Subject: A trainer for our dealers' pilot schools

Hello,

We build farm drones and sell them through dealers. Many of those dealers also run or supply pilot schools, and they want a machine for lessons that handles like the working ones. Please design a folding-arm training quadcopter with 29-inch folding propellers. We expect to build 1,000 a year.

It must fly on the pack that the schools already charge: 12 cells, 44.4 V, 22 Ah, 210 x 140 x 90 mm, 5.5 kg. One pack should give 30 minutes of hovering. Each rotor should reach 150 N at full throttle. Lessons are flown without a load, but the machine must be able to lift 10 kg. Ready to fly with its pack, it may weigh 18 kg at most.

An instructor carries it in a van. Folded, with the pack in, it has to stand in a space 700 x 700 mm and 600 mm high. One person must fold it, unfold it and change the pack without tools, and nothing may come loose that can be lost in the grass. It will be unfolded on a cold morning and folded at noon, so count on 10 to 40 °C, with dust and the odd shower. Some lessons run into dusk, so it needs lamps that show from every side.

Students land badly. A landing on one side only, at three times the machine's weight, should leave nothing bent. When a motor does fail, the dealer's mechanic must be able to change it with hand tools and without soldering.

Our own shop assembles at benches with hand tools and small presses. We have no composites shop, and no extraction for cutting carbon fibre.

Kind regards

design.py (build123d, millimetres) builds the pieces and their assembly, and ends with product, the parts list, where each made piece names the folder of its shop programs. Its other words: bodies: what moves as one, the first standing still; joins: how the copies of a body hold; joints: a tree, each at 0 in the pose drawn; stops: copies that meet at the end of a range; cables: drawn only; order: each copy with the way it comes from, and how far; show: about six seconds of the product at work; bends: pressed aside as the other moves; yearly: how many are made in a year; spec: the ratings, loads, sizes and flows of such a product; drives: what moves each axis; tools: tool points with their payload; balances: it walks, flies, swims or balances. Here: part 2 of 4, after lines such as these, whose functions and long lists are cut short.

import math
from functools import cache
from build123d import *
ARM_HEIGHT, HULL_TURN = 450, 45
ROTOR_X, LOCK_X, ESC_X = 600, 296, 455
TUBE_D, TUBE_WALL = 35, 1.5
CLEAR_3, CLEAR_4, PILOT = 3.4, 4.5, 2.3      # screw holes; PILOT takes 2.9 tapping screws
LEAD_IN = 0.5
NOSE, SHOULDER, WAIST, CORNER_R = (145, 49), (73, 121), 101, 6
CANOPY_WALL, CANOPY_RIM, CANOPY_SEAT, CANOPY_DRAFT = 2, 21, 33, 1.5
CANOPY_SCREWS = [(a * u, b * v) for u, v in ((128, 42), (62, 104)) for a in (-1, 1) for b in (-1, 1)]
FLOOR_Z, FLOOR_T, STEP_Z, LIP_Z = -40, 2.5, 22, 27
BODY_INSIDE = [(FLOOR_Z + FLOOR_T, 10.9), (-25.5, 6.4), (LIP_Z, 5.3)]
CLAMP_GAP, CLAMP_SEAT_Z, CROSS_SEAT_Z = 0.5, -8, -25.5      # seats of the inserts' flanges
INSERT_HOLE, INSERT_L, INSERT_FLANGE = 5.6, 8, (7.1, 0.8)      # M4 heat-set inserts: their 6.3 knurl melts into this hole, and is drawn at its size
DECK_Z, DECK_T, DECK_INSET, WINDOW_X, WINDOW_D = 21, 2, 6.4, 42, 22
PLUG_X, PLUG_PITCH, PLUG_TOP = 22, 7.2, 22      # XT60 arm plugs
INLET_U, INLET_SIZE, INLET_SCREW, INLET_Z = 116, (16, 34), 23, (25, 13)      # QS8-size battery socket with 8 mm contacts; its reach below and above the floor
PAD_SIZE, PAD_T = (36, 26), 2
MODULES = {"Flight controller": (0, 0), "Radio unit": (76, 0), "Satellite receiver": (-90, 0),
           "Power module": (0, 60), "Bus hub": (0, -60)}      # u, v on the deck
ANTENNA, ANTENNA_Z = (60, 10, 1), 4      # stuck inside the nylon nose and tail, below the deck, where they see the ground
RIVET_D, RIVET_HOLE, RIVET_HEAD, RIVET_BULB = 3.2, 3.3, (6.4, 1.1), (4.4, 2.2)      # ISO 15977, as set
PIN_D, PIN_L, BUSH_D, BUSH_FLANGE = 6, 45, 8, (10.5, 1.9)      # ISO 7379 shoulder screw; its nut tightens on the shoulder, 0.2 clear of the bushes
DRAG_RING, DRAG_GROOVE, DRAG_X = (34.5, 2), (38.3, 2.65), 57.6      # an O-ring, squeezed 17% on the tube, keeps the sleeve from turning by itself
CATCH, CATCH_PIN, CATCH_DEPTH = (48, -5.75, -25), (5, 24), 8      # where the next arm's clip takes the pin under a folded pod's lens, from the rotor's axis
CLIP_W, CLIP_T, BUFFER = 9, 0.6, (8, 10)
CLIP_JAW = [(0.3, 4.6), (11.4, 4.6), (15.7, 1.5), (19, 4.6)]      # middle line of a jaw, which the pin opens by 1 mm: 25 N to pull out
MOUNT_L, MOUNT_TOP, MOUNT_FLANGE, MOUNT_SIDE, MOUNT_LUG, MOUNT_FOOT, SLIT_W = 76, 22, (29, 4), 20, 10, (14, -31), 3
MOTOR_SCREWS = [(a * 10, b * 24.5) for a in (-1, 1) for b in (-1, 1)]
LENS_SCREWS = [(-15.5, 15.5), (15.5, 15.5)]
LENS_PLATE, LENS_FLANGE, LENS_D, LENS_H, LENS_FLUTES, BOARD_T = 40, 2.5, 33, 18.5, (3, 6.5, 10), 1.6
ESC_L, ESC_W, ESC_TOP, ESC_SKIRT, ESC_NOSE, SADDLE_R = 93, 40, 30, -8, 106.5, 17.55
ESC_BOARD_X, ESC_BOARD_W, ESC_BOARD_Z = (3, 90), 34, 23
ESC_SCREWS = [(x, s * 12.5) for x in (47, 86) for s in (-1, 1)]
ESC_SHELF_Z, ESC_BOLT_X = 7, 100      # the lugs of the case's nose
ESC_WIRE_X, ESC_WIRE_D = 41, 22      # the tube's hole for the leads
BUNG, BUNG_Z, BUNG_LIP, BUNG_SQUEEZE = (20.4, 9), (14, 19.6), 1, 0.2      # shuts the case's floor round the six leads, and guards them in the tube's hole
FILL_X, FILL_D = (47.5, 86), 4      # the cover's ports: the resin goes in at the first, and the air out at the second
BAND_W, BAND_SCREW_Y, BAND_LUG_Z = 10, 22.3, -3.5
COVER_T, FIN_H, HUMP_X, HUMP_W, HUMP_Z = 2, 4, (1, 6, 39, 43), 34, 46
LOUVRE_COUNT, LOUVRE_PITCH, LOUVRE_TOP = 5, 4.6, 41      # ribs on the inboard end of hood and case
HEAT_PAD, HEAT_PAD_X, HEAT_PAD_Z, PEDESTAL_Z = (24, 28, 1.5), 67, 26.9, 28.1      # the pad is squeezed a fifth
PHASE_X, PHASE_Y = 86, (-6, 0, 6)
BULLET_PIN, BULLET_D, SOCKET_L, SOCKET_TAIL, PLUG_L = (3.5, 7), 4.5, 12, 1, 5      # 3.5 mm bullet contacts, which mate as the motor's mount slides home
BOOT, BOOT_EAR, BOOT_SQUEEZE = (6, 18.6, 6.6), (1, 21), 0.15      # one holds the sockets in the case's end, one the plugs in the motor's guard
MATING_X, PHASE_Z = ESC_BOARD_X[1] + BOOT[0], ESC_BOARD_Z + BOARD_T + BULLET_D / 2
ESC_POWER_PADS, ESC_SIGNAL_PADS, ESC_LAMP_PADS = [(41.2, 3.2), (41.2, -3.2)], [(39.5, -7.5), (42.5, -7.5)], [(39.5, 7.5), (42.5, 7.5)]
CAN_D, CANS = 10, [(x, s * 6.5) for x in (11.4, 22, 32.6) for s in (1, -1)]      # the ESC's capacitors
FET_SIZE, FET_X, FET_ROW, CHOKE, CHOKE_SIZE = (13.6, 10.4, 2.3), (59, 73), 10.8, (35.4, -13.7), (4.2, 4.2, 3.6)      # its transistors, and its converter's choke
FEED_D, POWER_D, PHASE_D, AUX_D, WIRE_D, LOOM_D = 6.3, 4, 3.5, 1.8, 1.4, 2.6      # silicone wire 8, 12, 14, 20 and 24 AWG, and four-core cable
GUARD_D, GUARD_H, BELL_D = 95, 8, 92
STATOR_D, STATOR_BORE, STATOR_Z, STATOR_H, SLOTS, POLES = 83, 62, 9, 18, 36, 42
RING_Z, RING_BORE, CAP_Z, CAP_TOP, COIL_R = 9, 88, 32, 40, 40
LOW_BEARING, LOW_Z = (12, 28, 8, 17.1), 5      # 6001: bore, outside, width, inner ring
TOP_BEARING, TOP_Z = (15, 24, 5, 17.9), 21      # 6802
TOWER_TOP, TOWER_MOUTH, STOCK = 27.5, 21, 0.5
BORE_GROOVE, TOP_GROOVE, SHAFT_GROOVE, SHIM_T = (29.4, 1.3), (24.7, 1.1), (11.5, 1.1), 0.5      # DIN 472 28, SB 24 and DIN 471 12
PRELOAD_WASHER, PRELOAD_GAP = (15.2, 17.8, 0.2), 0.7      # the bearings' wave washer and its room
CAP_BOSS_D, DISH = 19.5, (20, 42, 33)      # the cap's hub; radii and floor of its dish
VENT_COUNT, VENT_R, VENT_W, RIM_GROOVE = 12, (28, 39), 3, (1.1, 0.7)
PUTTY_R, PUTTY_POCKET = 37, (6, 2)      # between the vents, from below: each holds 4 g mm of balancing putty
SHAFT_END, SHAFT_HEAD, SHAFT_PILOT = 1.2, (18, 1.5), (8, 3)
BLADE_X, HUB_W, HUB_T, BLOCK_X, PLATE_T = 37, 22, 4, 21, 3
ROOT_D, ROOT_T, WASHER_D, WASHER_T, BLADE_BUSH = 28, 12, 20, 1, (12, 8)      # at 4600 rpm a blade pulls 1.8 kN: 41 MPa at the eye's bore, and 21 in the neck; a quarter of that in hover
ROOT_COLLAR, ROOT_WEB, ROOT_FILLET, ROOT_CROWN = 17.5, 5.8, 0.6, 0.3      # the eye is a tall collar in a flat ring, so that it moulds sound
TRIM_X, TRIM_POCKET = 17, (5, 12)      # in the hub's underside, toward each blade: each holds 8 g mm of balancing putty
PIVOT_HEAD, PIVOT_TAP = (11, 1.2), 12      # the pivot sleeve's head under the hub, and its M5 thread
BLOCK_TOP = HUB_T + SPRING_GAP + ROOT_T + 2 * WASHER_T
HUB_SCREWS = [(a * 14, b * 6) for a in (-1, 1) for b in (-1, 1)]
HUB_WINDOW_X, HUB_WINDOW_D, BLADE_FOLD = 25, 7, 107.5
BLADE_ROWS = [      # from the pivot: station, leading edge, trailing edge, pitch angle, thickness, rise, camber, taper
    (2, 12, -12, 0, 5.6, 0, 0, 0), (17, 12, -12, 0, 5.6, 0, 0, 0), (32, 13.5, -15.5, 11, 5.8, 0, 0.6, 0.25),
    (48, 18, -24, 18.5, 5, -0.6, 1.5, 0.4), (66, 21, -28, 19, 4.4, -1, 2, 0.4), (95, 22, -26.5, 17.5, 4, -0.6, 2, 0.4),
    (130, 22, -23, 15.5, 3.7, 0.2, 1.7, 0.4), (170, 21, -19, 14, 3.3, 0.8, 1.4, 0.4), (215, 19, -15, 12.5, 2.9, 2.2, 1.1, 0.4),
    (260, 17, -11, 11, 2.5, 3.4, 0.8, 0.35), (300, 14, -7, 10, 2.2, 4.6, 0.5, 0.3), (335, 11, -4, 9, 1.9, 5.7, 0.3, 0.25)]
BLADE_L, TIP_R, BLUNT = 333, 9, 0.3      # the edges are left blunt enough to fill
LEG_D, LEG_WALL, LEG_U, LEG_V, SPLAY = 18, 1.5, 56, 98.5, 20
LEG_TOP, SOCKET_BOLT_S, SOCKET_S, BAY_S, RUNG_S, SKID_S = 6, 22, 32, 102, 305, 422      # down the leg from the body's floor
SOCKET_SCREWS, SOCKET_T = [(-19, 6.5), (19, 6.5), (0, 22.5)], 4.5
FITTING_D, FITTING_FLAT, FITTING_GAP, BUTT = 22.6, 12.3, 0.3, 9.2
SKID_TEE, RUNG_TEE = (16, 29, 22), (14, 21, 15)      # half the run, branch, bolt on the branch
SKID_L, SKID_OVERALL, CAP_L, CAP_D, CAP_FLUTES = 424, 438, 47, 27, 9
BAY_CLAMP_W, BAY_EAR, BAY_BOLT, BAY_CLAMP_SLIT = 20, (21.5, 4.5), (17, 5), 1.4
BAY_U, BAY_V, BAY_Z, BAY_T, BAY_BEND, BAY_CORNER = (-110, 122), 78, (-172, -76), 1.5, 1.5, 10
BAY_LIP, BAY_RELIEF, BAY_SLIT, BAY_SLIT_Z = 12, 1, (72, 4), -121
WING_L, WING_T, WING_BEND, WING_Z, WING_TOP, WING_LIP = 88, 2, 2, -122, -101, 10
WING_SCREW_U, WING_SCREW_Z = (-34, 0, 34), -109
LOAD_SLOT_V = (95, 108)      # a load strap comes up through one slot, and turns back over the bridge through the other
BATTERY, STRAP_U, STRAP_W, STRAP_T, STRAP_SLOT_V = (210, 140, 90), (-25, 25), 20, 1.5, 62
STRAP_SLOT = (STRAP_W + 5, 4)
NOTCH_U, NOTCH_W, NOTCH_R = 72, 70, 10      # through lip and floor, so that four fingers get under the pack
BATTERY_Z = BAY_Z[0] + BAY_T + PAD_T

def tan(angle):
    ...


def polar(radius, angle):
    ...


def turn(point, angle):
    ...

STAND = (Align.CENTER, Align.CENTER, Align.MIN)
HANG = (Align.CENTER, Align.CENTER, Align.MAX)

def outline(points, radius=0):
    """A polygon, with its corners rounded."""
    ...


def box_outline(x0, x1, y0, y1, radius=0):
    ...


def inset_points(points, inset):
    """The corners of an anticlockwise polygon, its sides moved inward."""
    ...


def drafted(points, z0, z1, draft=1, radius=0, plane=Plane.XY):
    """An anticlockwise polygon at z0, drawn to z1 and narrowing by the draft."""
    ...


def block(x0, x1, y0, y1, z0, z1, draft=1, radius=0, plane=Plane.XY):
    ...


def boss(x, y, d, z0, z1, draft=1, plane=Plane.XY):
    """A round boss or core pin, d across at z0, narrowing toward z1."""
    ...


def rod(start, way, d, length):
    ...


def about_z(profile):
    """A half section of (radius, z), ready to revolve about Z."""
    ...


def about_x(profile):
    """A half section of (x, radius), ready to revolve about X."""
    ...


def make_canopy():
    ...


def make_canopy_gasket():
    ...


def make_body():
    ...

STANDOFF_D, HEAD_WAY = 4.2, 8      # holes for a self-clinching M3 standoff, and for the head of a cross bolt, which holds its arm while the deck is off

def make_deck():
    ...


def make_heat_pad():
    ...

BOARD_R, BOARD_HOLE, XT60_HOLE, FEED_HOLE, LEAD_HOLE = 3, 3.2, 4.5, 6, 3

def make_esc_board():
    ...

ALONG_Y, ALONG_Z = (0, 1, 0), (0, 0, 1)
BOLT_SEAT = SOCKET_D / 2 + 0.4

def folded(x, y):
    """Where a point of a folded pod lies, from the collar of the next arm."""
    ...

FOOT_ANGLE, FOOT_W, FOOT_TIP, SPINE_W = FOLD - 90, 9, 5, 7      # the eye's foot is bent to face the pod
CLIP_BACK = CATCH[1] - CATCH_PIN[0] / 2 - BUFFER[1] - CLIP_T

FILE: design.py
@cache
def make_lens():
    r, half = LENS_D / 2, LENS_PLATE / 2
    with BuildPart() as lens:
        add(block(-half, half, -half, half, 0, LENS_FLANGE, 1, BOARD_R))
        add(boss(0, 0, LENS_D, LENS_FLANGE, LENS_H, 3))
        fillet(lens.edges().sort_by(Axis.Z)[-1], 4)
        revolve(about_z([(0, 0), (r - 1.9, 0), (r - 2.6, LENS_H - 4.5), (r - 4.5, LENS_H - 2), (0, LENS_H - 2)]), Axis.Z, mode=Mode.SUBTRACT)
        for flute in LENS_FLUTES:
            revolve(about_z([(flute - 1, LENS_H), (flute, LENS_H - 0.4), (flute + 1, LENS_H)]), Axis.Z, mode=Mode.SUBTRACT)
        with Locations(*[(x, y, LENS_FLANGE) for x, y in LENS_SCREWS]):
            Hole(CLEAR_3 / 2)
    return lens.part


def bung_form(grow, z0, z1, draft=0):
    """The bung's outline, so much larger, across the case's floor."""
    with BuildPart() as form:
        with BuildSketch(Plane.XY.offset(z0)):
            with Locations((ESC_WIRE_X, 0)):
                SlotOverall(BUNG[0] + 2 * grow, BUNG[1] + 2 * grow, rotation=90)
        extrude(amount=z1 - z0, taper=draft)
    return form.part.solid()


def wire_hole():
    return bung_form(-BUNG_SQUEEZE, BUNG_Z[0], BUNG_Z[1], -0.6)


BUNG_HOLES = [(*p, POWER_D - 0.3) for p in ESC_POWER_PADS] + [(*p, WIRE_D - 0.1) for p in ESC_SIGNAL_PADS + ESC_LAMP_PADS]


@cache
def make_lead_bung():
    """Its holes pinch the leads, so that no resin runs into the arm."""
    with BuildPart() as bung:
        add(bung_form(0, *BUNG_Z))
        chamfer(bung.edges().group_by(Axis.Z)[0], LEAD_IN)
        add(bung_form(BUNG_LIP, BUNG_Z[1], BUNG_Z[1] + BUNG_LIP))
        for x, y, d in BUNG_HOLES:
            with Locations((x, y, BUNG_Z[1] + BUNG_LIP)):
                Hole(d / 2)
    return bung.part


BOOT_FLOOR, BOOT_HALF = PHASE_Z - BOOT[2] / 2 + BOOT_SQUEEZE, BOOT[1] / 2 - BOOT_SQUEEZE


@cache
def make_phase_boot():
    """Its mating face lies on z = 0; its ears stand behind a wall, and take the pull of parting the contacts."""
    with BuildPart() as boot:
        with BuildSketch():
            Rectangle(*BOOT[1:])
        extrude(amount=BOOT[0])
        with BuildSketch(Plane.XY.offset(BOOT[0])):
            Rectangle(BOOT_EAR[1], BOOT[2])
        extrude(amount=-BOOT_EAR[0])
        with Locations(*[(y, 0, BOOT[0]) for y in PHASE_Y]):
            Hole(BULLET_D / 2 - BOOT_SQUEEZE)
    return boot.part


def boot_place(side):
    """In the ESC's case (-1), or in the motor's guard (1)."""
    return Location(Plane((MATING_X, 0, PHASE_Z), x_dir=ALONG_Y, z_dir=(side, 0, 0)))


def phase_notch():
    return block(ESC_L - 6, ESC_L + 2, -BOOT_HALF, BOOT_HALF, BOOT_FLOOR, ESC_TOP + 1, -0.6)


LOUVRES = [LOUVRE_PITCH * (k - LOUVRE_COUNT // 2) for k in range(LOUVRE_COUNT)]


@cache
def esc_pocket():
    half = ESC_W / 2
    with BuildPart() as pocket:
        add(block(1.9, ESC_L - 1.9, -half + 2.2, half - 2.2, ESC_TOP, 12, 0.6, 2))
        add(rod((0, 0, 0), (1, 0, 0), 2 * SADDLE_R + 4, ESC_L), mode=Mode.SUBTRACT)
        add([boss(x, y, 6.6, ESC_BOARD_Z, 10, -1) for x, y in ESC_SCREWS], mode=Mode.SUBTRACT)
        add([block(x - 1.2, x + 1.2, y, y * 1.6, ESC_BOARD_Z, 10, -1) for x, y in ESC_SCREWS + [(8, -14.5), (8, 14.5)]], mode=Mode.SUBTRACT)
        add(bung_form(BUNG_LIP + 0.6, BUNG_Z[1], 12, -1), mode=Mode.SUBTRACT)
    return pocket.part


@cache
def esc_case_moulding():
    half = ESC_W / 2
    with BuildPart() as case:
        add(rod((ESC_L - 5, 0, 0), (1, 0, 0), ESC_W - 0.6, ESC_NOSE - ESC_L + 6))
        add(block(0, ESC_NOSE, -half - 1, half + 1, 0, ESC_TOP, 0.6), mode=Mode.INTERSECT)
        add(block(0, ESC_L, -half, half, 0, ESC_TOP, 0.6, 3))
        add(block(ESC_L - 5, ESC_NOSE, -half, half, 0, ESC_SHELF_Z, 0.6))
        add(block(BAND_W + 0.4, ESC_NOSE, -half, half, 0, ESC_SKIRT, 2))
        add(block(0, BAND_W, -BAND_SCREW_Y - 3, BAND_SCREW_Y + 3, 0, 9, 2, 3))
        add([block(-0.8, 1.2, y - 1.1, y + 1.1, 12, ESC_TOP - 2, 0.6) for y in LOUVRES])
        add(esc_pocket(), mode=Mode.SUBTRACT)
        add(rod((-1, 0, 0), (1, 0, 0), 2 * SADDLE_R, ESC_NOSE + 2), mode=Mode.SUBTRACT)
        add(block(-1, ESC_NOSE + 1, -SADDLE_R, SADDLE_R, 0, -20, -1), mode=Mode.SUBTRACT)
        add(phase_notch(), mode=Mode.SUBTRACT)
        add(wire_hole(), mode=Mode.SUBTRACT)
        with Locations(*[(x, y, ESC_BOARD_Z) for x, y in ESC_SCREWS]):
            Hole(PILOT / 2, 8)
        add([boss(BAND_W / 2, s * BAND_SCREW_Y, PILOT, 0, 7, 0) for s in (1, -1)], mode=Mode.SUBTRACT)
    return case.part


@cache
def make_esc_case():
    """Its band and its cross bolt lie outside the resin, so that the potted ESC lifts off the tube."""
    with BuildPart() as case:
        add(esc_case_moulding())
        add(rod((ESC_BOLT_X, -ESC_W, 0), ALONG_Y, CLEAR_3, 2 * ESC_W), mode=Mode.SUBTRACT)
    return case.part


@cache
def make_esc_band():
    reach = BAND_SCREW_Y + 3
    with BuildPart() as band:
        add(rod((-1, 0, 0), (1, 0, 0), TUBE_D + 4, BAND_W + 2))
        add(block(-1, BAND_W + 1, -reach - 1, reach + 1, 0, BAND_LUG_Z))
        add(block(0, BAND_W, -reach, reach, -CLAMP_GAP, -25, 1, 3), mode=Mode.INTERSECT)
        add(rod((-1, 0, 0), (1, 0, 0), TUBE_D, BAND_W + 2), mode=Mode.SUBTRACT)
        with Locations(*[(BAND_W / 2, s * BAND_SCREW_Y, 0) for s in (1, -1)]):
            Hole(CLEAR_3 / 2)
    return band.part


FIN_PITCH, FIN_COUNT = 4.2, 9


def hump(inset):
    """The hood over the ESC's capacitors."""
    (x0, x1, x2, x3), half = HUMP_X, HUMP_W / 2 - inset
    foot = box_outline(x0 + inset, x3 - inset, -half, half, 5 - inset)
    top = box_outline(x1 + inset / 2, x2 - inset / 2, -half + 3, half - 3, 5 - inset)
    return Solid.make_loft([(Plane.XY.offset(z) * f).outer_wire() for z, f in ((ESC_TOP + (0 if inset else 1), foot), (HUMP_Z - inset, top))], ruled=True)


@cache
def make_esc_cover():
    half, top = ESC_W / 2 - 0.3, ESC_TOP + COVER_T
    with BuildPart() as cover:
        add(hump(0))
        fillet(cover.edges().group_by(Axis.Z)[-1], 2.5)
        add(block(0.3, ESC_L - 0.3, -half, half, ESC_TOP, top, 1.5, 2.7))
        for y in (FIN_PITCH * (k - FIN_COUNT // 2) for k in range(FIN_COUNT)):
            x0, x1 = (HUMP_X[3] - 4, ESC_L - 2) if FILL_D < abs(y) < 9 else (ESC_SCREWS[0][0] + 5, ESC_SCREWS[-1][0] - 5)
            add(block(x0, x1, y - 0.9, y + 0.9, top - 0.5, top + FIN_H, 3))
        add([block(HUMP_X[0], HUMP_X[1] + 1, y - 1.2, y + 1.2, top - 0.5, LOUVRE_TOP, 3) for y in LOUVRES])
        add(block(HEAT_PAD_X - HEAT_PAD[0] / 2 - 1, HEAT_PAD_X + HEAT_PAD[0] / 2 + 1, -HEAT_PAD[1] / 2 - 1, HEAT_PAD[1] / 2 + 1, ESC_TOP, PEDESTAL_Z, 5, 2.5))
        add([boss(x, y, 7, ESC_TOP, ESC_BOARD_Z + BOARD_T, 3) for x, y in ESC_SCREWS])
        add(hump(1.8), mode=Mode.SUBTRACT)
        add([boss(x, y, CLEAR_3 - 0.2, top + 0.1, ESC_BOARD_Z, -2.5) for x, y in ESC_SCREWS], mode=Mode.SUBTRACT)
        add([boss(x, 0, FILL_D, top, ESC_TOP, -2.5) for x in FILL_X], mode=Mode.SUBTRACT)
    return cover.part


@cache
def make_potting():
    """Run into the shut case, until it stands in both ports: bung and boot dam it, and the hood keeps a cushion of air."""
    with BuildPart() as potting:
        add(esc_pocket())
        add([boss(x, 0, FILL_D + 0.5, ESC_TOP, ESC_TOP + COVER_T - 0.5, 0) for x in FILL_X])
        add([Pos(0, 0, ESC_BOARD_Z) * make_esc_board(), Pos(HEAT_PAD_X, 0, HEAT_PAD_Z) * make_heat_pad(), make_esc_cover()], mode=Mode.SUBTRACT)
        add([bung_form(BUNG_LIP, BUNG_Z[1], BUNG_Z[1] + BUNG_LIP), boot_place(-1) * make_phase_boot()], mode=Mode.SUBTRACT)
        add([rod((MATING_X, y, PHASE_Z), (-1, 0, 0), BULLET_D + 0.1, SOCKET_L) for y in PHASE_Y], mode=Mode.SUBTRACT)
        add([boss(PHASE_X, y, LEAD_HOLE, ESC_BOARD_Z - SOCKET_TAIL, PHASE_Z, 0) for y in PHASE_Y], mode=Mode.SUBTRACT)
        add([boss(x, y, CAN_D + 0.1, ESC_BOARD_Z, ESC_TOP, 0) for x, y in CANS], mode=Mode.SUBTRACT)
        with Locations(*[(x, k * FET_ROW, ESC_BOARD_Z + BOARD_T) for x in FET_X for k in (-1, 0, 1)]):
            Box(*FET_SIZE, align=STAND, mode=Mode.SUBTRACT)
        with Locations((*CHOKE, ESC_BOARD_Z)):
            Box(*CHOKE_SIZE, align=HANG, mode=Mode.SUBTRACT)
        add([boss(x, y, 5, ESC_BOARD_Z, ESC_TOP, 0) for x, y in ESC_SCREWS], mode=Mode.SUBTRACT)
        for pads, d in ((ESC_POWER_PADS, POWER_D), (ESC_SIGNAL_PADS + ESC_LAMP_PADS, WIRE_D)):
            add([boss(x, y, d, 0, ESC_BOARD_Z + BOARD_T, 0) for x, y in pads], mode=Mode.SUBTRACT)
    return potting.part


# ---------------------------------------------------------------- Motor
LOW_TOP, TOP_TOP = LOW_Z + LOW_BEARING[2], TOP_Z + TOP_BEARING[2]
SEAT_D, SEAT_TOP, MOTOR_TAP = STATOR_BORE - 0.06, STATOR_Z + STATOR_H - 4, 8
LOW_SEAT, TOP_SEAT = (LOW_BEARING[1] - 0.02) / 2, (TOP_BEARING[1] - 0.012) / 2      # N7; each outer ring lies between a shoulder and a snap ring
BASE_BORE = [(LOW_SEAT + 0.5, 0), (LOW_SEAT, 0.5), (LOW_SEAT, LOW_TOP), (TOP_SEAT + 0.2, LOW_TOP), (TOP_SEAT + 0.2, TOP_Z - 4), (TOP_SEAT, TOP_Z - 3.4), (TOP_SEAT, TOP_TOP),
             (TOWER_MOUTH / 2, TOP_TOP), (TOWER_MOUTH / 2, TOWER_TOP)]


@cache
def motor_base_casting():
    """Guard ring, floor with cooling windows, stator seat and bearing tower, with stock where they are turned."""
    guard, seat = GUARD_D / 2, SEAT_D / 2
    boot_back, boot_floor = ESC_X + MATING_X + BOOT[0] - ROTOR_X, BOOT_FLOOR - MOUNT_TOP
    section = [(13.6, -STOCK), (guard, -STOCK), (guard - 0.3, GUARD_H), (guard - 2.2, GUARD_H), (guard - 2.7, 3.3), (guard - 3.5, 2.5), (seat + 3, 2.5), (seat + 2.2, 3.3),
               (seat + 1.9, STATOR_Z + STOCK), (seat + 0.75, STATOR_Z + STOCK), (seat + 0.3, SEAT_TOP), (seat - 2, SEAT_TOP), (seat - 2.9, 3.5), (seat - 3.9, 2.5),
               (18.2, 2.5), (17.2, 3.5), (16.7, LOW_TOP + 2), (15.2, LOW_TOP + 4), (14.7, TOWER_TOP), (9.9, TOWER_TOP), (10, TOP_TOP - STOCK),
               (11.2, TOP_TOP - STOCK), (11.8, LOW_TOP - STOCK), (13.1, LOW_TOP - STOCK)]
    with BuildPart() as base:
        revolve(about_z(section), Axis.Z)
        add([boss(x, y, 9.4, 2, MOTOR_TAP + 5, 3) for x, y in MOTOR_SCREWS])
        for angle in (0, 45, 135, 180, 225, 315):
            add(block(14.5, seat - 1, -1.4, 1.4, 2, 14, 2.5, 0, Plane.XY.rotated((0, 0, angle))))
        add([boss(*polar(seat + 8, 22.5 + 45 * k), 8, 4, -1, 4) for k in range(8)], mode=Mode.SUBTRACT)
        for x, half in ((-guard - 1, BOOT_HALF), (boot_back - BOOT_EAR[0], BOOT_EAR[1] / 2)):      # seat of the phase boot and its ears
            add(block(x, boot_back, -half, half, boot_floor, GUARD_H + 1, -1.5), mode=Mode.SUBTRACT)
    return base.part


@cache
def make_motor_base():
    seat = SEAT_D / 2
    with BuildPart() as base:
        add(motor_base_casting())
        Cylinder(GUARD_D, 2, align=HANG, mode=Mode.SUBTRACT)
        revolve(about_z([(0, 0), *BASE_BORE, (0, TOWER_TOP)]), Axis.Z, mode=Mode.SUBTRACT)
        add([boss(0, 0, d, z - width, z, 0) for (d, width), z in ((BORE_GROOVE, LOW_Z), (TOP_GROOVE, TOP_Z))], mode=Mode.SUBTRACT)
        revolve(about_z([(seat, STATOR_Z), (seat + 4, STATOR_Z), (seat + 4, SEAT_TOP), (seat - LEAD_IN, SEAT_TOP), (seat, SEAT_TOP - LEAD_IN)]), Axis.Z, mode=Mode.SUBTRACT)
        for x, y in MOTOR_SCREWS:
            add([boss(x, y, 4, 0, MOTOR_TAP, 0), boss(x, y, 3.3, 0, MOTOR_TAP + 2, 0)], mode=Mode.SUBTRACT)
    return base.part


LOW_JOURNAL, TOP_JOURNAL, CLIP_TOP = LOW_BEARING[0] + 0.01, TOP_BEARING[0] - 0.02, LOW_Z - SHIM_T      # k5 in the lower bearing, which is backed from below; it slides in the upper one, and is bonded there under the washer's preload
CAP_BORE, CAP_SPIGOT, CAP_FOOT = TOP_JOURNAL - 0.035, RING_BORE - 0.04, TOP_TOP + PRELOAD_GAP      # the shaft is pressed in over 11 mm, the magnet ring bonded on
CAP_OUTSIDE = [(20, CAP_TOP), (BELL_D / 2 - 1, CAP_Z + 3.5), (BELL_D / 2, CAP_Z + 2.5), (BELL_D / 2, CAP_Z + 0.3), (BELL_D / 2 - 0.3, CAP_Z), (CAP_SPIGOT / 2, CAP_Z),
               (CAP_SPIGOT / 2, CAP_Z - 2.6), (CAP_SPIGOT / 2 - 0.4, CAP_Z - 3), (CAP_BOSS_D / 2, CAP_Z - 3), (CAP_BOSS_D / 2, CAP_FOOT + 0.3), (CAP_BOSS_D / 2 - 0.3, CAP_FOOT)]
HEAD_SEAT, RIM_GROOVE_Z = (SHAFT_HEAD[0] / 2 + 0.1, CAP_TOP - SHAFT_HEAD[1] - 0.1), CAP_Z + 0.9


@cache
def make_bell_cap():
    (r0, r1, floor), (width, depth), rim = DISH, RIM_GROOVE, BELL_D / 2
    with BuildPart() as cap:
        revolve(about_z(CAP_OUTSIDE + [(CAP_BORE / 2, CAP_FOOT), (CAP_BORE / 2, HEAD_SEAT[1] - 0.5), (CAP_BORE / 2 + 0.5, HEAD_SEAT[1]), HEAD_SEAT, (HEAD_SEAT[0], CAP_TOP)]), Axis.Z)
        revolve(Plane.XZ * box_outline(r0, r1, CAP_FOOT, floor), Axis.Z, mode=Mode.SUBTRACT)
        revolve(Plane.XZ * box_outline(rim - depth, rim + 1, RIM_GROOVE_Z, RIM_GROOVE_Z + width), Axis.Z, mode=Mode.SUBTRACT)
        with BuildSketch(Plane.XY.offset(floor)):
            with PolarLocations(sum(VENT_R) / 2, VENT_COUNT, 180 / VENT_COUNT):
                SlotCenterToCenter(VENT_R[1] - VENT_R[0], VENT_W)
        extrude(amount=CAP_TOP - floor, mode=Mode.SUBTRACT)
        with BuildSketch(Plane.XY.offset(floor)):
            with PolarLocations(PUTTY_R, VENT_COUNT):
                Circle(PUTTY_POCKET[0] / 2)
        extrude(amount=PUTTY_POCKET[1], mode=Mode.SUBTRACT)
        with Locations(*[(x, y, CAP_TOP) for x, y in HUB_SCREWS]):
            Hole(2)
    return cap.part


SHAFT_LOWER = [(LOW_JOURNAL / 2 - LEAD_IN, SHAFT_END), (LOW_JOURNAL / 2, SHAFT_END + LEAD_IN), (LOW_JOURNAL / 2, LOW_TOP), (TOP_JOURNAL / 2 - 0.2, LOW_TOP),
               (TOP_JOURNAL / 2 - 0.2, TOP_Z - 1.5), (TOP_JOURNAL / 2, TOP_Z - 0.7), (TOP_JOURNAL / 2, HEAD_SEAT[1]), (SHAFT_HEAD[0] / 2, HEAD_SEAT[1])]
PILOT_R, PILOT_TOP = SHAFT_PILOT[0] / 2 - 0.02, CAP_TOP + SHAFT_PILOT[1]
SHAFT_UPPER = [(SHAFT_HEAD[0] / 2, CAP_TOP - 0.1), (PILOT_R, CAP_TOP - 0.1), (PILOT_R, PILOT_TOP - LEAD_IN), (PILOT_R - LEAD_IN, PILOT_TOP)]


def make_motor_shaft():
    """Its head holds the bell against the thrust, and its pilot centres the hub."""
    groove_d, groove_w = SHAFT_GROOVE
    with BuildPart() as shaft:
        revolve(about_z([(0, SHAFT_END), *SHAFT_LOWER, *SHAFT_UPPER, (0, PILOT_TOP)]), Axis.Z)
        revolve(about_z([(groove_d / 2, CLIP_TOP - groove_w), (8, CLIP_TOP - groove_w), (8, CLIP_TOP), (groove_d / 2, CLIP_TOP)]), Axis.Z, mode=Mode.SUBTRACT)
    return shaft.part


# ---------------------------------------------------------------- Propeller
def make_hub():
    with BuildPart() as hub:
        with BuildSketch():
            SlotCenterToCenter(2 * BLADE_X, HUB_W)
        extrude(amount=HUB_T)
        Box(2 * BLOCK_X, HUB_W, BLOCK_TOP, align=STAND)
        with Locations((0, 0, BLOCK_TOP)):
            Hole(SHAFT_PILOT[0] / 2)
            with Locations(*HUB_SCREWS):
                Hole(CLEAR_4 / 2)
            with Locations((-BLADE_X, 0), (BLADE_X, 0)):
                Hole(BLADE_BUSH[1] / 2)
        with Locations((-TRIM_X, 0), (TRIM_X, 0)):
            Cylinder(TRIM_POCKET[0] / 2, TRIM_POCKET[1], align=STAND, mode=Mode.SUBTRACT)
    return hub.part


PLATE_HOLES = [(0, 0, SHAFT_PILOT[0])] + [(*p, CLEAR_4) for p in HUB_SCREWS] + [(s * x, 0, d) for s in (-1, 1) for x, d in ((BLADE_X, BLADE_BUSH[1]), (HUB_WINDOW_X, HUB_WINDOW_D))]


def make_hub_plate():
    with BuildPart() as plate:
        with BuildSketch():
            SlotCenterToCenter(2 * BLADE_X, HUB_W)
            for x, y, d in PLATE_HOLES:
                with Locations((x, y)):
                    Circle(d / 2, mode=Mode.SUBTRACT)
        extrude(amount=PLATE_T)
    return plate.part


def aerofoil(row, t, thick=1):
    """A point of a blade's section: t is 0 at the leading edge and 180 at the trailing edge."""
    s, lead, trail, pitch, thickness, rise, camber, taper = row
    c, n = polar(1, t)
    half = thickness / 2 * n / math.sqrt(BLUNT + (1 - BLUNT) * n * n) * (1 + taper * c) / (1 + taper * taper)
    y, z = turn(((lead - trail) / 2 / polar(1, pitch)[0] * c, camber * n * n + thick * half), pitch)
    return Vector(s, (lead + trail) / 2 + y, rise + z)


def blade_sections(count=38):
    """Rows at even steps, on smooth curves through the named rows."""
    rows = BLADE_ROWS
    rates = [[(q - p) / (b[0] - a[0]) for p, q in zip(a, b)] for a, b in zip(rows, rows[1:])]
    slopes = [rates[0], *([2 * p * q / (p + q) if p * q > 0 else 0 for p, q in zip(a, b)] for a, b in zip(rates, rates[1:])), rates[-1]]
    sections = []
    for s in (rows[0][0] + (rows[-1][0] - rows[0][0]) * i / (count - 1) for i in range(count)):
        k = max(i for i in range(len(rows) - 1) if rows[i][0] <= s)
        h = rows[k + 1][0] - rows[k][0]
        t = (s - rows[k][0]) / h
        sections.append([(1 + 2 * t) * (1 - t) ** 2 * a + t * (1 - t) ** 2 * h * p + t * t * (3 - 2 * t) * b + t * t * (t - 1) * h * q
                         for a, b, p, q in zip(rows[k], rows[k + 1], slopes[k], slopes[k + 1])])
    return sections


def eye_core():
    return boss(0, 0, BLADE_BUSH[0] - 0.3, ROOT_T / 2, -ROOT_T / 2, 0.6)

@cache
def blade_moulding(hand):
    """hand 1 turns anticlockwise seen from above, -1 clockwise."""
    sections = [[aerofoil(row, t) for t in range(-90, 270, 15)] for row in blade_sections()]
    tip_y, r, half, collar = sum(BLADE_ROWS[-1][1:3]) / 2, ROOT_D / 2, ROOT_WEB / 2, ROOT_COLLAR / 2
    with BuildPart() as blade:
        add(Solid.make_loft([Wire(Edge.make_spline(points, periodic=True, parameters=list(range(len(points) + 1)))) for points in sections]))
        with BuildSketch(Plane.XZ) as eye:
            side = [(0, ROOT_T / 2), (collar - 0.1, ROOT_T / 2), (collar, half), (r - ROOT_CROWN, half)]
            with BuildLine():
                Polyline(*side[::-1], *((x, -z) for x, z in side))
                ThreePointArc((r - ROOT_CROWN, -half), (r, 0), side[-1])
            make_face()
            fillet([v for v in eye.vertices() if abs(v.X - collar) < 0.01], ROOT_FILLET)
        revolve(axis=Axis.Z)
        add(eye_core(), mode=Mode.SUBTRACT)
        with BuildSketch():
            add(box_outline(BLADE_L - TIP_R, BLADE_L + 10, -20, 20))
            with Locations((BLADE_L - TIP_R, tip_y)):
                Circle(TIP_R, mode=Mode.SUBTRACT)
        extrude(amount=15, both=True, mode=Mode.SUBTRACT)
        if hand < 0:
            mirror(about=Plane.XZ, mode=Mode.REPLACE)
    return blade.part


def blade_form(hand):
    with BuildPart() as blade:
        add(blade_moulding(hand))
        Cylinder(BLADE_BUSH[0] / 2, 2 * ROOT_T, mode=Mode.SUBTRACT)
    return blade.part


@cache
def make_blade_ccw():
    return blade_form(1)


@cache
def make_blade_cw():
    return blade_form(-1)


BLADE_BUSH_FIT, BLADE_BUSH_L = BLADE_BUSH[0] + 0.08, ROOT_T - 0.2      # plain, so that it cuts no notches in the reamed eye; shorter than the root, so that the pads bear on the blade


def make_blade_bush():
    with BuildPart() as bush:
        Cylinder(BLADE_BUSH_FIT / 2, BLADE_BUSH_L)
        chamfer(bush.edges().sort_by(Axis.Z)[-1], 0.3)
        Cylinder(BLADE_BUSH[1] / 2, ROOT_T, mode=Mode.SUBTRACT)
    return bush.part


PIVOT_FIT, PIVOT_PRESS, PIVOT_CHAMFER, PIVOT_L = BLADE_BUSH[1] - 0.04, BLADE_BUSH[1] + 0.035, 0.3, BLOCK_TOP + PLATE_T + 0.1
PIVOT_OUTSIDE = [(PIVOT_FIT / 2 - PIVOT_CHAMFER, PIVOT_L), (PIVOT_FIT / 2, PIVOT_L - PIVOT_CHAMFER), (PIVOT_FIT / 2, HUB_T), (PIVOT_PRESS / 2, HUB_T - 0.3), (PIVOT_PRESS / 2, 0),
                 (PIVOT_HEAD[0] / 2, 0), (PIVOT_HEAD[0] / 2, -PIVOT_HEAD[1])]


def make_blade_sleeve():
    """A blade's pivot: pressed up through the hub and close in the plate, which share the blade's pull; the blade screw is tightened in it."""
    with BuildPart() as sleeve:
        revolve(about_z([(0, PIVOT_L), *PIVOT_OUTSIDE, (0, -PIVOT_HEAD[1])]), Axis.Z)
        with Locations((0, 0, PIVOT_L)):
            CounterBoreHole(2.1, 2.5, PIVOT_TAP, PIVOT_TAP + 2)
    return sleeve.part


def ring(bore, outside, width):
    with BuildPart() as part:
        with BuildSketch():
            Circle(outside / 2)
            Circle(bore / 2, mode=Mode.SUBTRACT)
        extrude(amount=width)
    return part.part


def make_blade_pad():
    return ring(BLADE_BUSH[1] + 0.2, WASHER_D, WASHER_T)


# ---------------------------------------------------------------- Landing gear and bay
SOCKET_FACE = Plane.XY.rotated((SPLAY, 0, 0))      # the body's floor, seen from the leg
SOCKET_OUTLINE = [(-9, -13), (9, -13), (25, 2), (25, 11), (5, 29), (-5, 29), (-25, 11), (-25, 2)]
SOCKET_FLAT = FITTING_FLAT - 0.1
SOCKET_WEB = [(7, -19), (10, -19), (24, 4.5), (7, 4.5)]      # two of them take a landing's bending to the inner screw


@cache
def leg_socket_moulding():
    below = Vector(0, 0, -SOCKET_T / polar(1, SPLAY)[0])
    with BuildPart() as socket:
        add(boss(0, 0, FITTING_D + 0.4, -SOCKET_S, 8, -0.6))
        add(block(-3.4, 3.4, -SOCKET_FLAT, SOCKET_FLAT, -SOCKET_BOLT_S - 4, 8, -0.6))
        web = Solid.extrude(Plane.YZ.offset(-10) * outline(SOCKET_WEB), (20, 0, 0))
        add([block(s * 4.8, s * 7, 0, 30, -SOCKET_S, 10, -0.6) & web for s in (1, -1)])
        split(bisect_by=SOCKET_FACE, keep=Keep.BOTTOM)
        loft([SOCKET_FACE * outline(SOCKET_OUTLINE, 4), (SOCKET_FACE * outline(inset_points(SOCKET_OUTLINE, 0.2), 3.8)).translate(below)], ruled=True)
        r = LEG_D / 2
        revolve(about_z([(0, 9), (r - 0.8, 9), (r - 1, -LEG_TOP + 0.6), (r - 0.4, -LEG_TOP + 0.2), (r - 0.1, -SOCKET_S + 0.6), (r + 0.5, -SOCKET_S), (0, -SOCKET_S)]), Axis.Z, mode=Mode.SUBTRACT)
    return socket.part


@cache
def make_leg_socket():
    with BuildPart() as socket:
        add(leg_socket_moulding())
        revolve(about_z([(0, -SOCKET_S), (LEG_D / 2, -SOCKET_S), (LEG_D / 2, -LEG_TOP), (0, LEG_D / 2 * tan(31) - LEG_TOP)]), Axis.Z, mode=Mode.SUBTRACT)
        with Locations(SOCKET_FACE):
            with Locations(*SOCKET_SCREWS):
                Hole(CLEAR_4 / 2, SOCKET_T + 1)
        add(rod((0, -20, -SOCKET_BOLT_S), ALONG_Y, 3.1, 40), mode=Mode.SUBTRACT)
    return socket.part


def tee_bores(relief=0, reach=60):
    """relief: so far along the branch its bore is eased, and the bolt there draws the halves onto the run."""
    branch = rod((0, BUTT - 4, 0), ALONG_Y, LEG_D, reach)
    return [rod((-reach, 0, 0), (1, 0, 0), LEG_D, 2 * reach), branch.fuse(rod((0, BUTT - 4, 0), ALONG_Y, LEG_D + 0.5, relief - BUTT + 4)) if relief else branch]


def tee_half(run, branch, bolts, relief=0):
    """Half of a tee clamp: the run lies along X, the branch along Y."""
    r = FITTING_D / 2
    with BuildPart() as tee:
        add([rod((-run - 1, 0, 0), (1, 0, 0), FITTING_D, 2 * run + 2), rod((0, 0, 0), ALONG_Y, FITTING_D - 0.4, branch + 1)])
        add(block(-run, run, -r - 1, branch, FITTING_GAP, r + 1), mode=Mode.INTERSECT)
        add([boss(0, y, 7, FITTING_FLAT, 8, -10) for y in bolts])
        add(tee_bores(relief), mode=Mode.SUBTRACT)
        with Locations(*[(0, y, FITTING_FLAT) for y in bolts]):
            Hole(CLEAR_3 / 2)
    return tee.part


@cache
def make_skid_tee():
    return tee_half(*SKID_TEE[:2], (0, SKID_TEE[2]))


RUNG_RELIEF = RUNG_TEE[1] - 2.5


@cache
def make_rung_tee():
    return tee_half(*RUNG_TEE[:2], (RUNG_TEE[2],), RUNG_RELIEF)


@cache
def bay_clamp_moulding():
    """A slit collar on the leg; its two bolts draw it shut and carry the bay's wing."""
    half = BAY_CLAMP_W / 2
    with BuildPart() as clamp:
        for s in (1, -1):
            add([boss(0, 0, FITTING_D, 0, s * half, 0.6), block(0, BAY_EAR[0], -BAY_EAR[1] - 0.05, BAY_EAR[1] + 0.05, 0, s * half, 0.55, 1)])
        add([boss(0, 0, LEG_D - 0.2, s * half, 0, 0.6) for s in (1, -1)], mode=Mode.SUBTRACT)
        add([boss(0, 0, LEG_D + 1.2, s * half, s * (half - 1.5), 30) for s in (1, -1)], mode=Mode.SUBTRACT)
        add([block(0, BAY_EAR[0] + 1, -BAY_CLAMP_SLIT / 2, BAY_CLAMP_SLIT / 2, 0, s * half, -0.6) for s in (1, -1)], mode=Mode.SUBTRACT)
    return clamp.part


@cache
def make_bay_clamp():
    with BuildPart() as clamp:
        add(bay_clamp_moulding())
        Cylinder(LEG_D / 2, BAY_CLAMP_W, mode=Mode.SUBTRACT)
        add([rod((BAY_BOLT[0], -10, s * BAY_BOLT[1]), ALONG_Y, CLEAR_3, 20) for s in (1, -1)], mode=Mode.SUBTRACT)
    return clamp.part


CAP_END, CAP_BELLY = (SKID_OVERALL - SKID_L) / 2, -8


@cache
def make_skid_cap():
    """Origin at the end of the skid tube."""
    r, mouth, bore = CAP_D / 2, CAP_END - CAP_L, LEG_D / 2 - 0.2
    with BuildPart() as cap:
        with BuildSketch(Plane.XZ):
            with BuildLine():
                Polyline((0, CAP_END), (0, 0), (bore, 0), (bore, mouth + 1), (bore + 0.6, mouth), (10.8, mouth), (11.3, mouth + 1), (11.3, mouth + 4), (11.1, mouth + 5), (11.4, -21))
                ThreePointArc((11.4, -21), (r, CAP_BELLY), (11.6, 2))
                ThreePointArc((11.6, 2), (8.5, 4.3), (4, 5))
                Polyline((4, 5), (3, CAP_END), (0, CAP_END))
            make_face()
        revolve(axis=Axis.Z)
        with BuildSketch(Plane.XY.offset(mouth)):
            with PolarLocations(r + 0.2, CAP_FLUTES, 20):
                Circle(1.8)
        extrude(amount=CAP_L, mode=Mode.SUBTRACT)
    return cap.part


def bent_section(points, thickness, radius):
    """The section of a bent sheet, from the corners of its middle line."""
    with BuildSketch() as section:
        with BuildLine():
            FilletPolyline(*points, radius=radius + thickness / 2)
        trace(line_width=thickness)
    return section.sketch


BAY_SETBACK = BAY_BEND + BAY_T


@cache
def make_bay():
    """The battery slides in from the tail, over the low lip."""
    (u0, u1), (z0, z1), t = BAY_U, BAY_Z, BAY_T / 2
    side, end = (u0 + BAY_SETBACK + BAY_RELIEF, u1 - BAY_SETBACK - BAY_RELIEF), BAY_V - BAY_SETBACK - BAY_RELIEF
    with BuildPart() as bay:
        across = bent_section([(-BAY_V + t, z1), (-BAY_V + t, z0 + t), (BAY_V - t, z0 + t), (BAY_V - t, z1)], BAY_T, BAY_BEND)
        extrude(Plane.YZ.offset(side[0]) * across, side[1] - side[0], dir=(1, 0, 0))
        fillet([e for e in bay.edges().filter_by(Axis.Y).group_by(Axis.Z)[-1] if e.center().X > 0], BAY_CORNER)
        along = bent_section([(u0 + t, z1), (u0 + t, z0 + t), (u1 - t, z0 + t), (u1 - t, z0 + BAY_LIP)], BAY_T, BAY_BEND)
        extrude(Plane.XZ * along, end, both=True)
        with BuildSketch(Plane.XY.offset(z0)):
            with Locations(*[(u, s * STRAP_SLOT_V) for u in STRAP_U for s in (1, -1)]):
                SlotOverall(*STRAP_SLOT)
        extrude(amount=BAY_T, mode=Mode.SUBTRACT)
        extrude(Plane.XY.offset(z0) * box_outline(NOTCH_U, u1 + 2 * NOTCH_R, -NOTCH_W / 2, NOTCH_W / 2, NOTCH_R), BAY_LIP, mode=Mode.SUBTRACT)
        with BuildSketch(Plane.YZ.offset(u0)):
            with Locations((0, BAY_SLIT_Z)):
                SlotOverall(*BAY_SLIT, rotation=90)
        extrude(amount=BAY_T, mode=Mode.SUBTRACT)
        add([rod((u, -BAY_V, WING_SCREW_Z), ALONG_Y, CLEAR_4, 2 * BAY_V) for u in WING_SCREW_U], mode=Mode.SUBTRACT)
    return bay.part


def ladder_point(down, inward):
    """v and z of a point of the near ladder: so far down its legs, and so far inside their plane."""
    v, z = turn((inward, -down), -SPLAY)
    return v - LEG_V, z + FLOOR_Z


WING_TIP = ladder_point(BAY_S + WING_LIP, BAY_EAR[1] + WING_T / 2)
WING_LINE = [(-BAY_V - WING_T / 2, WING_TOP), (-BAY_V - WING_T / 2, WING_Z), (WING_TIP[0] + (WING_Z - WING_TIP[1]) * tan(SPLAY), WING_Z), WING_TIP]
BAY_BOLTS = [(a * (LEG_U - BAY_BOLT[0]), BAY_S + b * BAY_BOLT[1]) for a in (-1, 1) for b in (-1, 1)]      # u, and down the leg


@cache
def make_bay_wing():
    with BuildPart() as wing:
        extrude(Plane.YZ * bent_section(WING_LINE, WING_T, WING_BEND), WING_L / 2, both=True)
        with BuildSketch(Plane.XY.offset(WING_Z - WING_T)):
            with Locations(*[(u, -v) for u in STRAP_U for v in LOAD_SLOT_V]):
                SlotOverall(*STRAP_SLOT)
        extrude(amount=2 * WING_T, mode=Mode.SUBTRACT)
        add([rod((u, -BAY_V - 5, WING_SCREW_Z), ALONG_Y, CLEAR_4, 6) for u in WING_SCREW_U], mode=Mode.SUBTRACT)
        add([rod((u, *ladder_point(s, BAY_EAR[1] - 1)), (0, *polar(1, -SPLAY)), CLEAR_3, 4) for u, s in BAY_BOLTS], mode=Mode.SUBTRACT)
    return wing.part


# ---------------------------------------------------------------- Bought parts
def hex_socket(across, z0, z1):
    return drafted([polar(across / math.sqrt(3), 60 * k) for k in range(6)], z0, z1, 0)


@cache
def cap_screw(d, length):
    head, key = {3: (5.5, 2.5), 4: (7, 3)}[d]
    with BuildPart() as screw:
        revolve(about_z([(0, -length), (d * 0.38, -length), (d / 2, d * 0.12 - length), (d / 2, 0), (head / 2, 0), (head / 2, d * 0.9), (head * 0.45, d), (0, d)]), Axis.Z)
        add(hex_socket(key, d * 0.45, d), mode=Mode.SUBTRACT)
    return screw.part


@cache
def button_screw(d, length):
    head, key = {3: (5.7, 2), 4: (7.6, 2.5), 5: (9.5, 3)}[d]
    with BuildPart() as screw:
        revolve(about_z([(0, -length), (d * 0.38, -length), (d / 2, d * 0.12 - length), (d / 2, 0), (head / 2, 0), (head / 2, d * 0.08), (head * 0.45, d * 0.22),
                         (d * 0.42, d * 0.55), (0, d * 0.55)]), Axis.Z)
        add(hex_socket(key, d * 0.2, d), mode=Mode.SUBTRACT)
    return screw.part


CANOPY_SCREW_L, SCREW_FLANGE = 8, (6.9, 0.6)


def make_canopy_screw():
    with BuildPart() as screw:
        add(button_screw(3, CANOPY_SCREW_L))
        Cylinder(SCREW_FLANGE[0] / 2, SCREW_FLANGE[1], align=STAND)
    return screw.part


@cache
def tapping_screw(length):
    with BuildPart() as screw:
        revolve(about_z([(0, -length), (0.3, -length), (1.45, 2.3 - length), (1.45, 0), (2.75, 0), (2.75, 1.4), (1.8, 2.4), (0, 2.4)]), Axis.Z)
        with Locations((0, 0, 2.4)):
            Box(2.8, 0.7, 2.6, mode=Mode.SUBTRACT)
            Box(0.7, 2.8, 2.6, mode=Mode.SUBTRACT)
    return screw.part


PIN_THREAD = (5, 9.5)


def make_hinge_pin():
    """Origin under its head."""
    (d, length), r = PIN_THREAD, PIN_D / 2 - 0.015
    with BuildPart() as pin:
        revolve(about_z([(0, -PIN_L - length), (d / 2 - LEAD_IN, -PIN_L - length), (d / 2, LEAD_IN - PIN_L - length), (d / 2, -PIN_L), (r, -PIN_L), (r, 0), (5, 0), (5, 4), (4.5, 4.5), (0, 4.5)]), Axis.Z)
        add(hex_socket(3, 2, 4.5), mode=Mode.SUBTRACT)
    return pin.part


def make_hinge_rivet():
    """Origin under its head; its bulb bears on the tube's bore."""
    r, (head, rise), (bulb, length), bore = RIVET_D / 2, RIVET_HEAD, RIVET_BULB, 0.9
    grip = BOLT_SEAT - math.sqrt((TUBE_D / 2 - TUBE_WALL) ** 2 - (bulb / 2) ** 2)
    with BuildPart() as rivet:
        revolve(about_z([(bore, rise), (r, rise), (head / 2, 0.3), (head / 2, 0), (r, 0), (r, -grip), (bulb / 2, -grip), (bulb / 2, -grip - length / 2),
                         (r, -grip - length), (bore, -grip - length)]), Axis.Z)
    return rivet.part


def make_catch_pin():
    with BuildPart() as pin:
        Cylinder(CATCH_PIN[0] / 2, CATCH_PIN[1], align=STAND)
        chamfer(pin.edges().filter_by(GeomType.CIRCLE), LEAD_IN)
    return pin.part


def make_arm_clip():
    """Its back lies on z = 0."""
    jaw = [(y, z) for z, y in CLIP_JAW]
    with BuildPart() as clip:
        extrude(Plane.XZ * bent_section([(-y, z) for y, z in jaw[::-1]] + jaw, CLIP_T, 0.5), CLIP_W / 2, both=True)
        Cylinder(1.6, 4 * CLIP_T, mode=Mode.SUBTRACT)
    return clip.part


BUFFER_STUD = 8


def make_clip_buffer():
    with BuildPart() as buffer:
        Cylinder(BUFFER[0] / 2 - 0.25, BUFFER[1], align=STAND)
        fillet(buffer.edges().sort_by(Axis.Z)[-1], 1)
        Cylinder(1.5, BUFFER_STUD, align=HANG)
    return buffer.part


def make_drag_ring():
    with BuildPart() as seal:
        Torus(sum(DRAG_RING) / 2, DRAG_RING[1] / 2)
    return seal.part


def spring_washer(bore, outside, t, gap):
    """Bowed, and drawn 0.15 into what it presses on."""
    r = outside / 2 + 0.1
    with BuildPart() as washer:
        with BuildSketch(Plane.XZ):
            with BuildLine():
                for z in (0, t):
                    ThreePointArc((-r, z), (0, z + gap + 0.15 - t), (r, z))
                for x in (-r, r):
                    Line((x, 0), (x, t))
            make_face()
        extrude(amount=r + 1, both=True)
        add(ring(bore, outside, 2), mode=Mode.INTERSECT)
    return washer.part


def make_antenna():
    with BuildPart() as antenna:
        Box(*ANTENNA, align=STAND)
    return antenna.part


@cache
def lock_nut(d):
    across = {3: 5.5, 4: 7, 5: 8}[d]
    with BuildPart() as nut:
        add(hex_socket(across, 0, 0.8 * d))
        add(boss(0, 0, across * 0.94, 0.8 * d, {5: 6.2}.get(d, d + 1), 14))
        Cylinder(d / 2, 4 * d, mode=Mode.SUBTRACT)
    return nut.part


def make_insert(flanged=False):
    with BuildPart() as insert:
        Cylinder(INSERT_HOLE / 2, INSERT_L - flanged * INSERT_FLANGE[1], align=HANG)
        if flanged:
            Cylinder(INSERT_FLANGE[0] / 2, INSERT_FLANGE[1], align=STAND)
        Hole(2)
    return insert.part


def make_slotted_pin():
    with BuildPart() as pin:
        Cylinder(2, TUBE_D)
        chamfer(pin.edges().filter_by(GeomType.CIRCLE), 0.4)
        Cylinder(1.2, TUBE_D, mode=Mode.SUBTRACT)
        with Locations((2, 0, 0)):
            Box(4, 0.4, TUBE_D, mode=Mode.SUBTRACT)
    return pin.part


def make_grommet():
    """Origin on the underside of the deck."""
    r, lip, bore = WINDOW_D / 2, 1.5, WINDOW_D / 2 - 3
    with BuildPart() as grommet:
        revolve(about_z([(bore, -3), (r - 0.5, -3), (r + 0.9, -1.2), (r + 0.9, 0), (r, 0), (r, DECK_T), (r + lip, DECK_T), (r + lip, DECK_T + 0.5), (r, DECK_T + lip), (bore, DECK_T + lip)]), Axis.Z)
    return grommet.part


def snap_ring(groove, side, width, thickness, lug=0):
    """As it sits in a groove of that diameter, on a shaft (1) or in a bore (-1), with the lugs that pliers take."""
    r, gap = groove / 2, groove / 6
    with BuildPart() as clip:
        add(ring(*sorted((groove, groove + 2 * side * width)), thickness))
        if lug:
            with BuildSketch():
                Circle(max(r, r + side * lug))
                Circle(min(r, r + side * lug), mode=Mode.SUBTRACT)
                Rectangle(groove, gap + 2 * lug, align=(Align.MIN, Align.CENTER), mode=Mode.INTERSECT)
            extrude(amount=thickness)
            middle = r + side * lug / 2
            with Locations(*[polar(middle, s * math.degrees(math.asin((gap + lug) / 2 / middle))) for s in (1, -1)]):
                Cylinder(lug / 4.5, 4 * thickness, mode=Mode.SUBTRACT)
        with Locations((groove / 2, 0, 0)):
            Box(groove, gap, 4 * thickness, mode=Mode.SUBTRACT)
    return clip.part


def make_phase_socket():
    """Closed at the back, with a leg for the board; its mouth lies on x = 0."""
    with BuildPart() as socket:
        add(rod((0, 0, 0), (-1, 0, 0), BULLET_D, SOCKET_L))
        add(boss(PHASE_X - MATING_X, 0, LEAD_HOLE - 0.1, 0, ESC_BOARD_Z - SOCKET_TAIL - PHASE_Z, 0))
        add(rod((0, 0, 0), (-1, 0, 0), BULLET_PIN[0], BULLET_PIN[1] + 0.5), mode=Mode.SUBTRACT)
    return socket.part


def make_phase_plug():
    """Its shoulder lies on x = 0."""
    r, length = BULLET_PIN[0] / 2 + 0.02, BULLET_PIN[1]
    with BuildPart() as plug:
        revolve(about_x([(-length, 0), (PLUG_L, 0), (PLUG_L, BULLET_D / 2), (0, BULLET_D / 2), (0, r), (1 - length, r), (-length, r - 0.6)]), Axis.X)
    return plug.part


@cache
def make_stator():
    """Laminations with a coil on each tooth."""
    with BuildPart() as stator:
        with BuildSketch():
            Circle(STATOR_BORE / 2 + 2.5)
            with PolarLocations(STATOR_D / 2 - 4.5, SLOTS):
                Rectangle(8, 2.8)
            with PolarLocations(STATOR_D / 2 - 0.6, SLOTS):
                Rectangle(1, 5.6)
            Circle(STATOR_BORE / 2, mode=Mode.SUBTRACT)
        extrude(amount=STATOR_H)
        with PolarLocations(COIL_R, SLOTS):
            add(Solid.extrude(Plane.YZ.offset(-5.6) * box_outline(-2.7, 2.7, -3.5, STATOR_H + 3.5, 2.2), (5.6, 0, 0)))
    return stator.part


@cache
def make_magnet_ring():
    with BuildPart() as rotor:
        add(ring(RING_BORE, BELL_D, CAP_Z - RING_Z))
        with BuildSketch():
            with PolarLocations(RING_BORE / 2 - 0.9, POLES):
                Rectangle(2.2, 5.2)
        extrude(amount=STATOR_H)
    return rotor.part


def cased_unit(length, width, height, ports):
    """An avionics module with a row of plain sockets in each end."""
    with BuildPart() as unit:
        with BuildSketch():
            RectangleRounded(length, width, 3)
        extrude(amount=height)
        chamfer(unit.edges().group_by(Axis.Z)[-1], 1)
        with Locations((length / 2, 0, height / 2), (-length / 2, 0, height / 2)):
            with GridLocations(1, PORT_PITCH, 1, ports):
                Box(2 * PORT[0], *PORT[1:], mode=Mode.SUBTRACT)
    return unit.part


FC_SIZE, RADIO_SIZE, SMALL_UNIT, PUCK = (72, 44, 17), (56, 42, 16), (42, 30, 14), (50, 14)
PORT, PORT_PITCH = (3, 7, 4), 9      # depth, width, height of a socket


def make_radio_unit():
    with BuildPart() as radio:
        add(cased_unit(*RADIO_SIZE, 2))
        with BuildSketch(Plane.XY.offset(RADIO_SIZE[2])):      # fan
            Circle(14)
            Circle(5, mode=Mode.SUBTRACT)
            with PolarLocations(9, 7):
                Rectangle(13, 1.5, rotation=25, mode=Mode.SUBTRACT)
        extrude(amount=-5, mode=Mode.SUBTRACT)
    return radio.part


def make_satellite_receiver():
    with BuildPart() as puck:
        Cylinder(PUCK[0] / 2, PUCK[1], align=STAND)
        fillet(puck.edges().sort_by(Axis.Z)[-1], 5)
    return puck.part


def xt60_outline(grow=0):
    return outline(inset_points([(-4, -5), (-1.5, -7.8), (1.5, -7.8), (4, -5), (4, 7.8), (-4, 7.8)], -grow))


def make_arm_socket():
    with BuildPart() as socket:
        extrude(xt60_outline(), 15)
        extrude(Plane.XY.offset(8) * xt60_outline(-0.9), 7, mode=Mode.SUBTRACT)
    return socket.part


def make_arm_plug():
    with BuildPart() as plug:
        extrude(Plane.XY.offset(8) * xt60_outline(-0.88), 7)
        extrude(Plane.XY.offset(15) * xt60_outline(), PLUG_TOP - 15)
    return plug.part


def inlet_key(grow=0.0):
    (a, b), c = (v / 2 - 1.5 + grow for v in INLET_SIZE), 3
    return outline([(-a, -b + c), (-a + c, -b), (a, -b), (a, b), (-a, b)])


def make_battery_socket():
    """Origin on the underside of the body's floor."""
    with BuildPart() as socket:
        with BuildSketch(Plane.XY.offset(-3)):
            RectangleRounded(*INLET_SIZE, 2)
        extrude(amount=INLET_Z[1] + 3)
        with BuildSketch(Plane.XY.offset(FLOOR_T)):
            RectangleRounded(INLET_SIZE[0] + 2, 2 * INLET_SCREW + 8, 3)
            with Locations((0, -INLET_SCREW), (0, INLET_SCREW)):
                Circle(1.5, mode=Mode.SUBTRACT)
        extrude(amount=4)
        extrude(Plane.XY.offset(-3) * inlet_key(), 10, mode=Mode.SUBTRACT)
    return socket.part


def make_battery_plug():
    with BuildPart() as plug:
        with BuildSketch(Plane.XY.offset(-3)):
            RectangleRounded(*INLET_SIZE, 2)
        extrude(amount=3 - INLET_Z[0])
        extrude(Plane.XY.offset(-3) * inlet_key(0.02), 10)
    return plug.part


def make_battery():
    with BuildPart() as pack:
        Box(*BATTERY, align=STAND)
        fillet(pack.edges(), 4)
    return pack.part


def make_battery_strap():
    """Round the pack and through two slots of the bay's floor."""
    v, top, under, slot = BATTERY[1] / 2, BATTERY_Z + BATTERY[2], BAY_Z[0], STRAP_SLOT_V
    half = [(slot - STRAP_T / 2, under), (slot - STRAP_T / 2, BATTERY_Z), (v - 2.3, BATTERY_Z), (v, BATTERY_Z + 2.3), (v, top - 2.3), (v - 2.3, top)]
    inside = half + [(-a, b) for a, b in half[::-1]]
    with BuildPart() as strap:
        with BuildSketch(Plane.YZ):
            add(outline(inset_points(inside, -STRAP_T)))
            add(outline(inside), mode=Mode.SUBTRACT)
            with Locations((-v + 25, top + STRAP_T + 1.5)):      # buckle
                Rectangle(22, 3.2)
        extrude(amount=STRAP_W / 2, both=True)
    return strap.part


# ---------------------------------------------------------------- Places
def facing(at, way):
    """The place of a screw or nut whose +Z points that way."""
    return Location(Plane(at, z_dir=way))


CENTRE = Pos(0, 0, ARM_HEIGHT)
HULL = CENTRE * Rot(0, 0, HULL_TURN)
ARMS = [CENTRE * Rot(0, 0, angle) for angle in range(0, 360, 90)]      # right, far, left, near
LOCKS = [arm * Pos(LOCK_X, 0, 0) for arm in ARMS]
ESCS = [arm * Pos(ESC_X, 0, 0) for arm in ARMS]
PHASES = [esc * Pos(MATING_X, y, PHASE_Z) for esc in ESCS for y in PHASE_Y]
PODS = [arm * Pos(ROTOR_X, 0, 0) for arm in ARMS]
LAMPS = [pod * Location(Plane.YZ.offset(MOUNT_L / 2)) for pod in PODS]
MOTORS = [pod * Pos(0, 0, MOUNT_TOP) for pod in PODS]
BELLS = [motor * Rot(0, 0, 90) for motor in MOTORS]
HUBS = [bell * Pos(0, 0, CAP_TOP) for bell in BELLS]
PIVOTS = [hub * Rot(0, 0, angle) * Pos(BLADE_X, 0, 0) for hub in HUBS for angle in (0, 180)]
BLADES = [pivot * Pos(0, 0, BLOCK_TOP - WASHER_T - ROOT_T / 2) for pivot in PIVOTS]
SIDES = [HULL, HULL * Rot(0, 0, 180)]
LADDERS = [side * Pos(0, -LEG_V, FLOOR_Z) * Rot(-SPLAY, 0, 0) for side in SIDES]      # Z up the legs, Y inward
LEGS = [ladder * Pos(u, 0, 0) for ladder in LADDERS for u in (-LEG_U, LEG_U)]
LEG_SIDE = [-1, 1, -1, 1]
OUT, IN, UP, DOWN, ALONG_X = (0, -1, 0), (0, 1, 0), (0, 0, 1), (0, 0, -1), (1, 0, 0)
DECK_TOP = DECK_Z + DECK_T
ON_DECK = {name: HULL * Pos(u, v, DECK_TOP + PAD_T) for name, (u, v) in MODULES.items()}
INLET = HULL * Pos(INLET_U, 0, FLOOR_Z)
CLIPS = [lock * Location(Plane((*folded(CATCH[0], CLIP_BACK), CATCH[2]), x_dir=UP, z_dir=(*polar(1, 90 - FOOT_ANGLE), 0))) for lock in LOCKS]
(WALL_Z, WALL_INSET), WALL_LEAN = BODY_INSIDE[1], (BODY_INSIDE[1][1] - BODY_INSIDE[2][1]) / (BODY_INSIDE[2][0] - BODY_INSIDE[1][0])
ANTENNAS = [side * Location(Plane((NOSE[0] - WALL_INSET + (ANTENNA_Z - WALL_Z) * WALL_LEAN, 0, ANTENNA_Z), x_dir=IN, z_dir=(-1, 0, WALL_LEAN))) for side in SIDES]


def half_shell(at, branch, side):
    """The place of a tee half whose branch points that way, on the outer (-1) or inner (1) side of its ladder."""
    return Location(Plane(at, x_dir=Vector(branch).cross(Vector(0, side, 0)), z_dir=(0, side, 0)))


TEE_BOLTS = [leg * Pos(x, 0, -s) for leg, side in zip(LEGS, LEG_SIDE) for x, s in ((0, SKID_S), (0, SKID_S - SKID_TEE[2]), (-side * RUNG_TEE[2], RUNG_S))]


if __name__ == "__main__":
    def copies(piece, places):
        return [place * piece for place in places]

    assembly = Compound(children=[
        CENTRE * make_body(),  # Body-1
        HULL * make_canopy(),  # Canopy-1
        HULL * Pos(0, 0, STEP_Z) * make_canopy_gasket(),  # Canopy gasket-1
        *copies(make_canopy_screw(), [HULL * Pos(u, v, CANOPY_SEAT) for u, v in CANOPY_SCREWS]),  # Canopy screw
        HULL * Pos(0, 0, DECK_Z) * make_deck(),  # Deck-1
        *copies(ring(3, STANDOFF_D, CANOPY_SEAT - DECK_Z), [HULL * Pos(u, v, DECK_Z) for u, v in CANOPY_SCREWS]),  # Standoff
        *copies(make_grommet(), [arm * Pos(WINDOW_X, 0, DECK_Z) for arm in ARMS]),  # Grommet
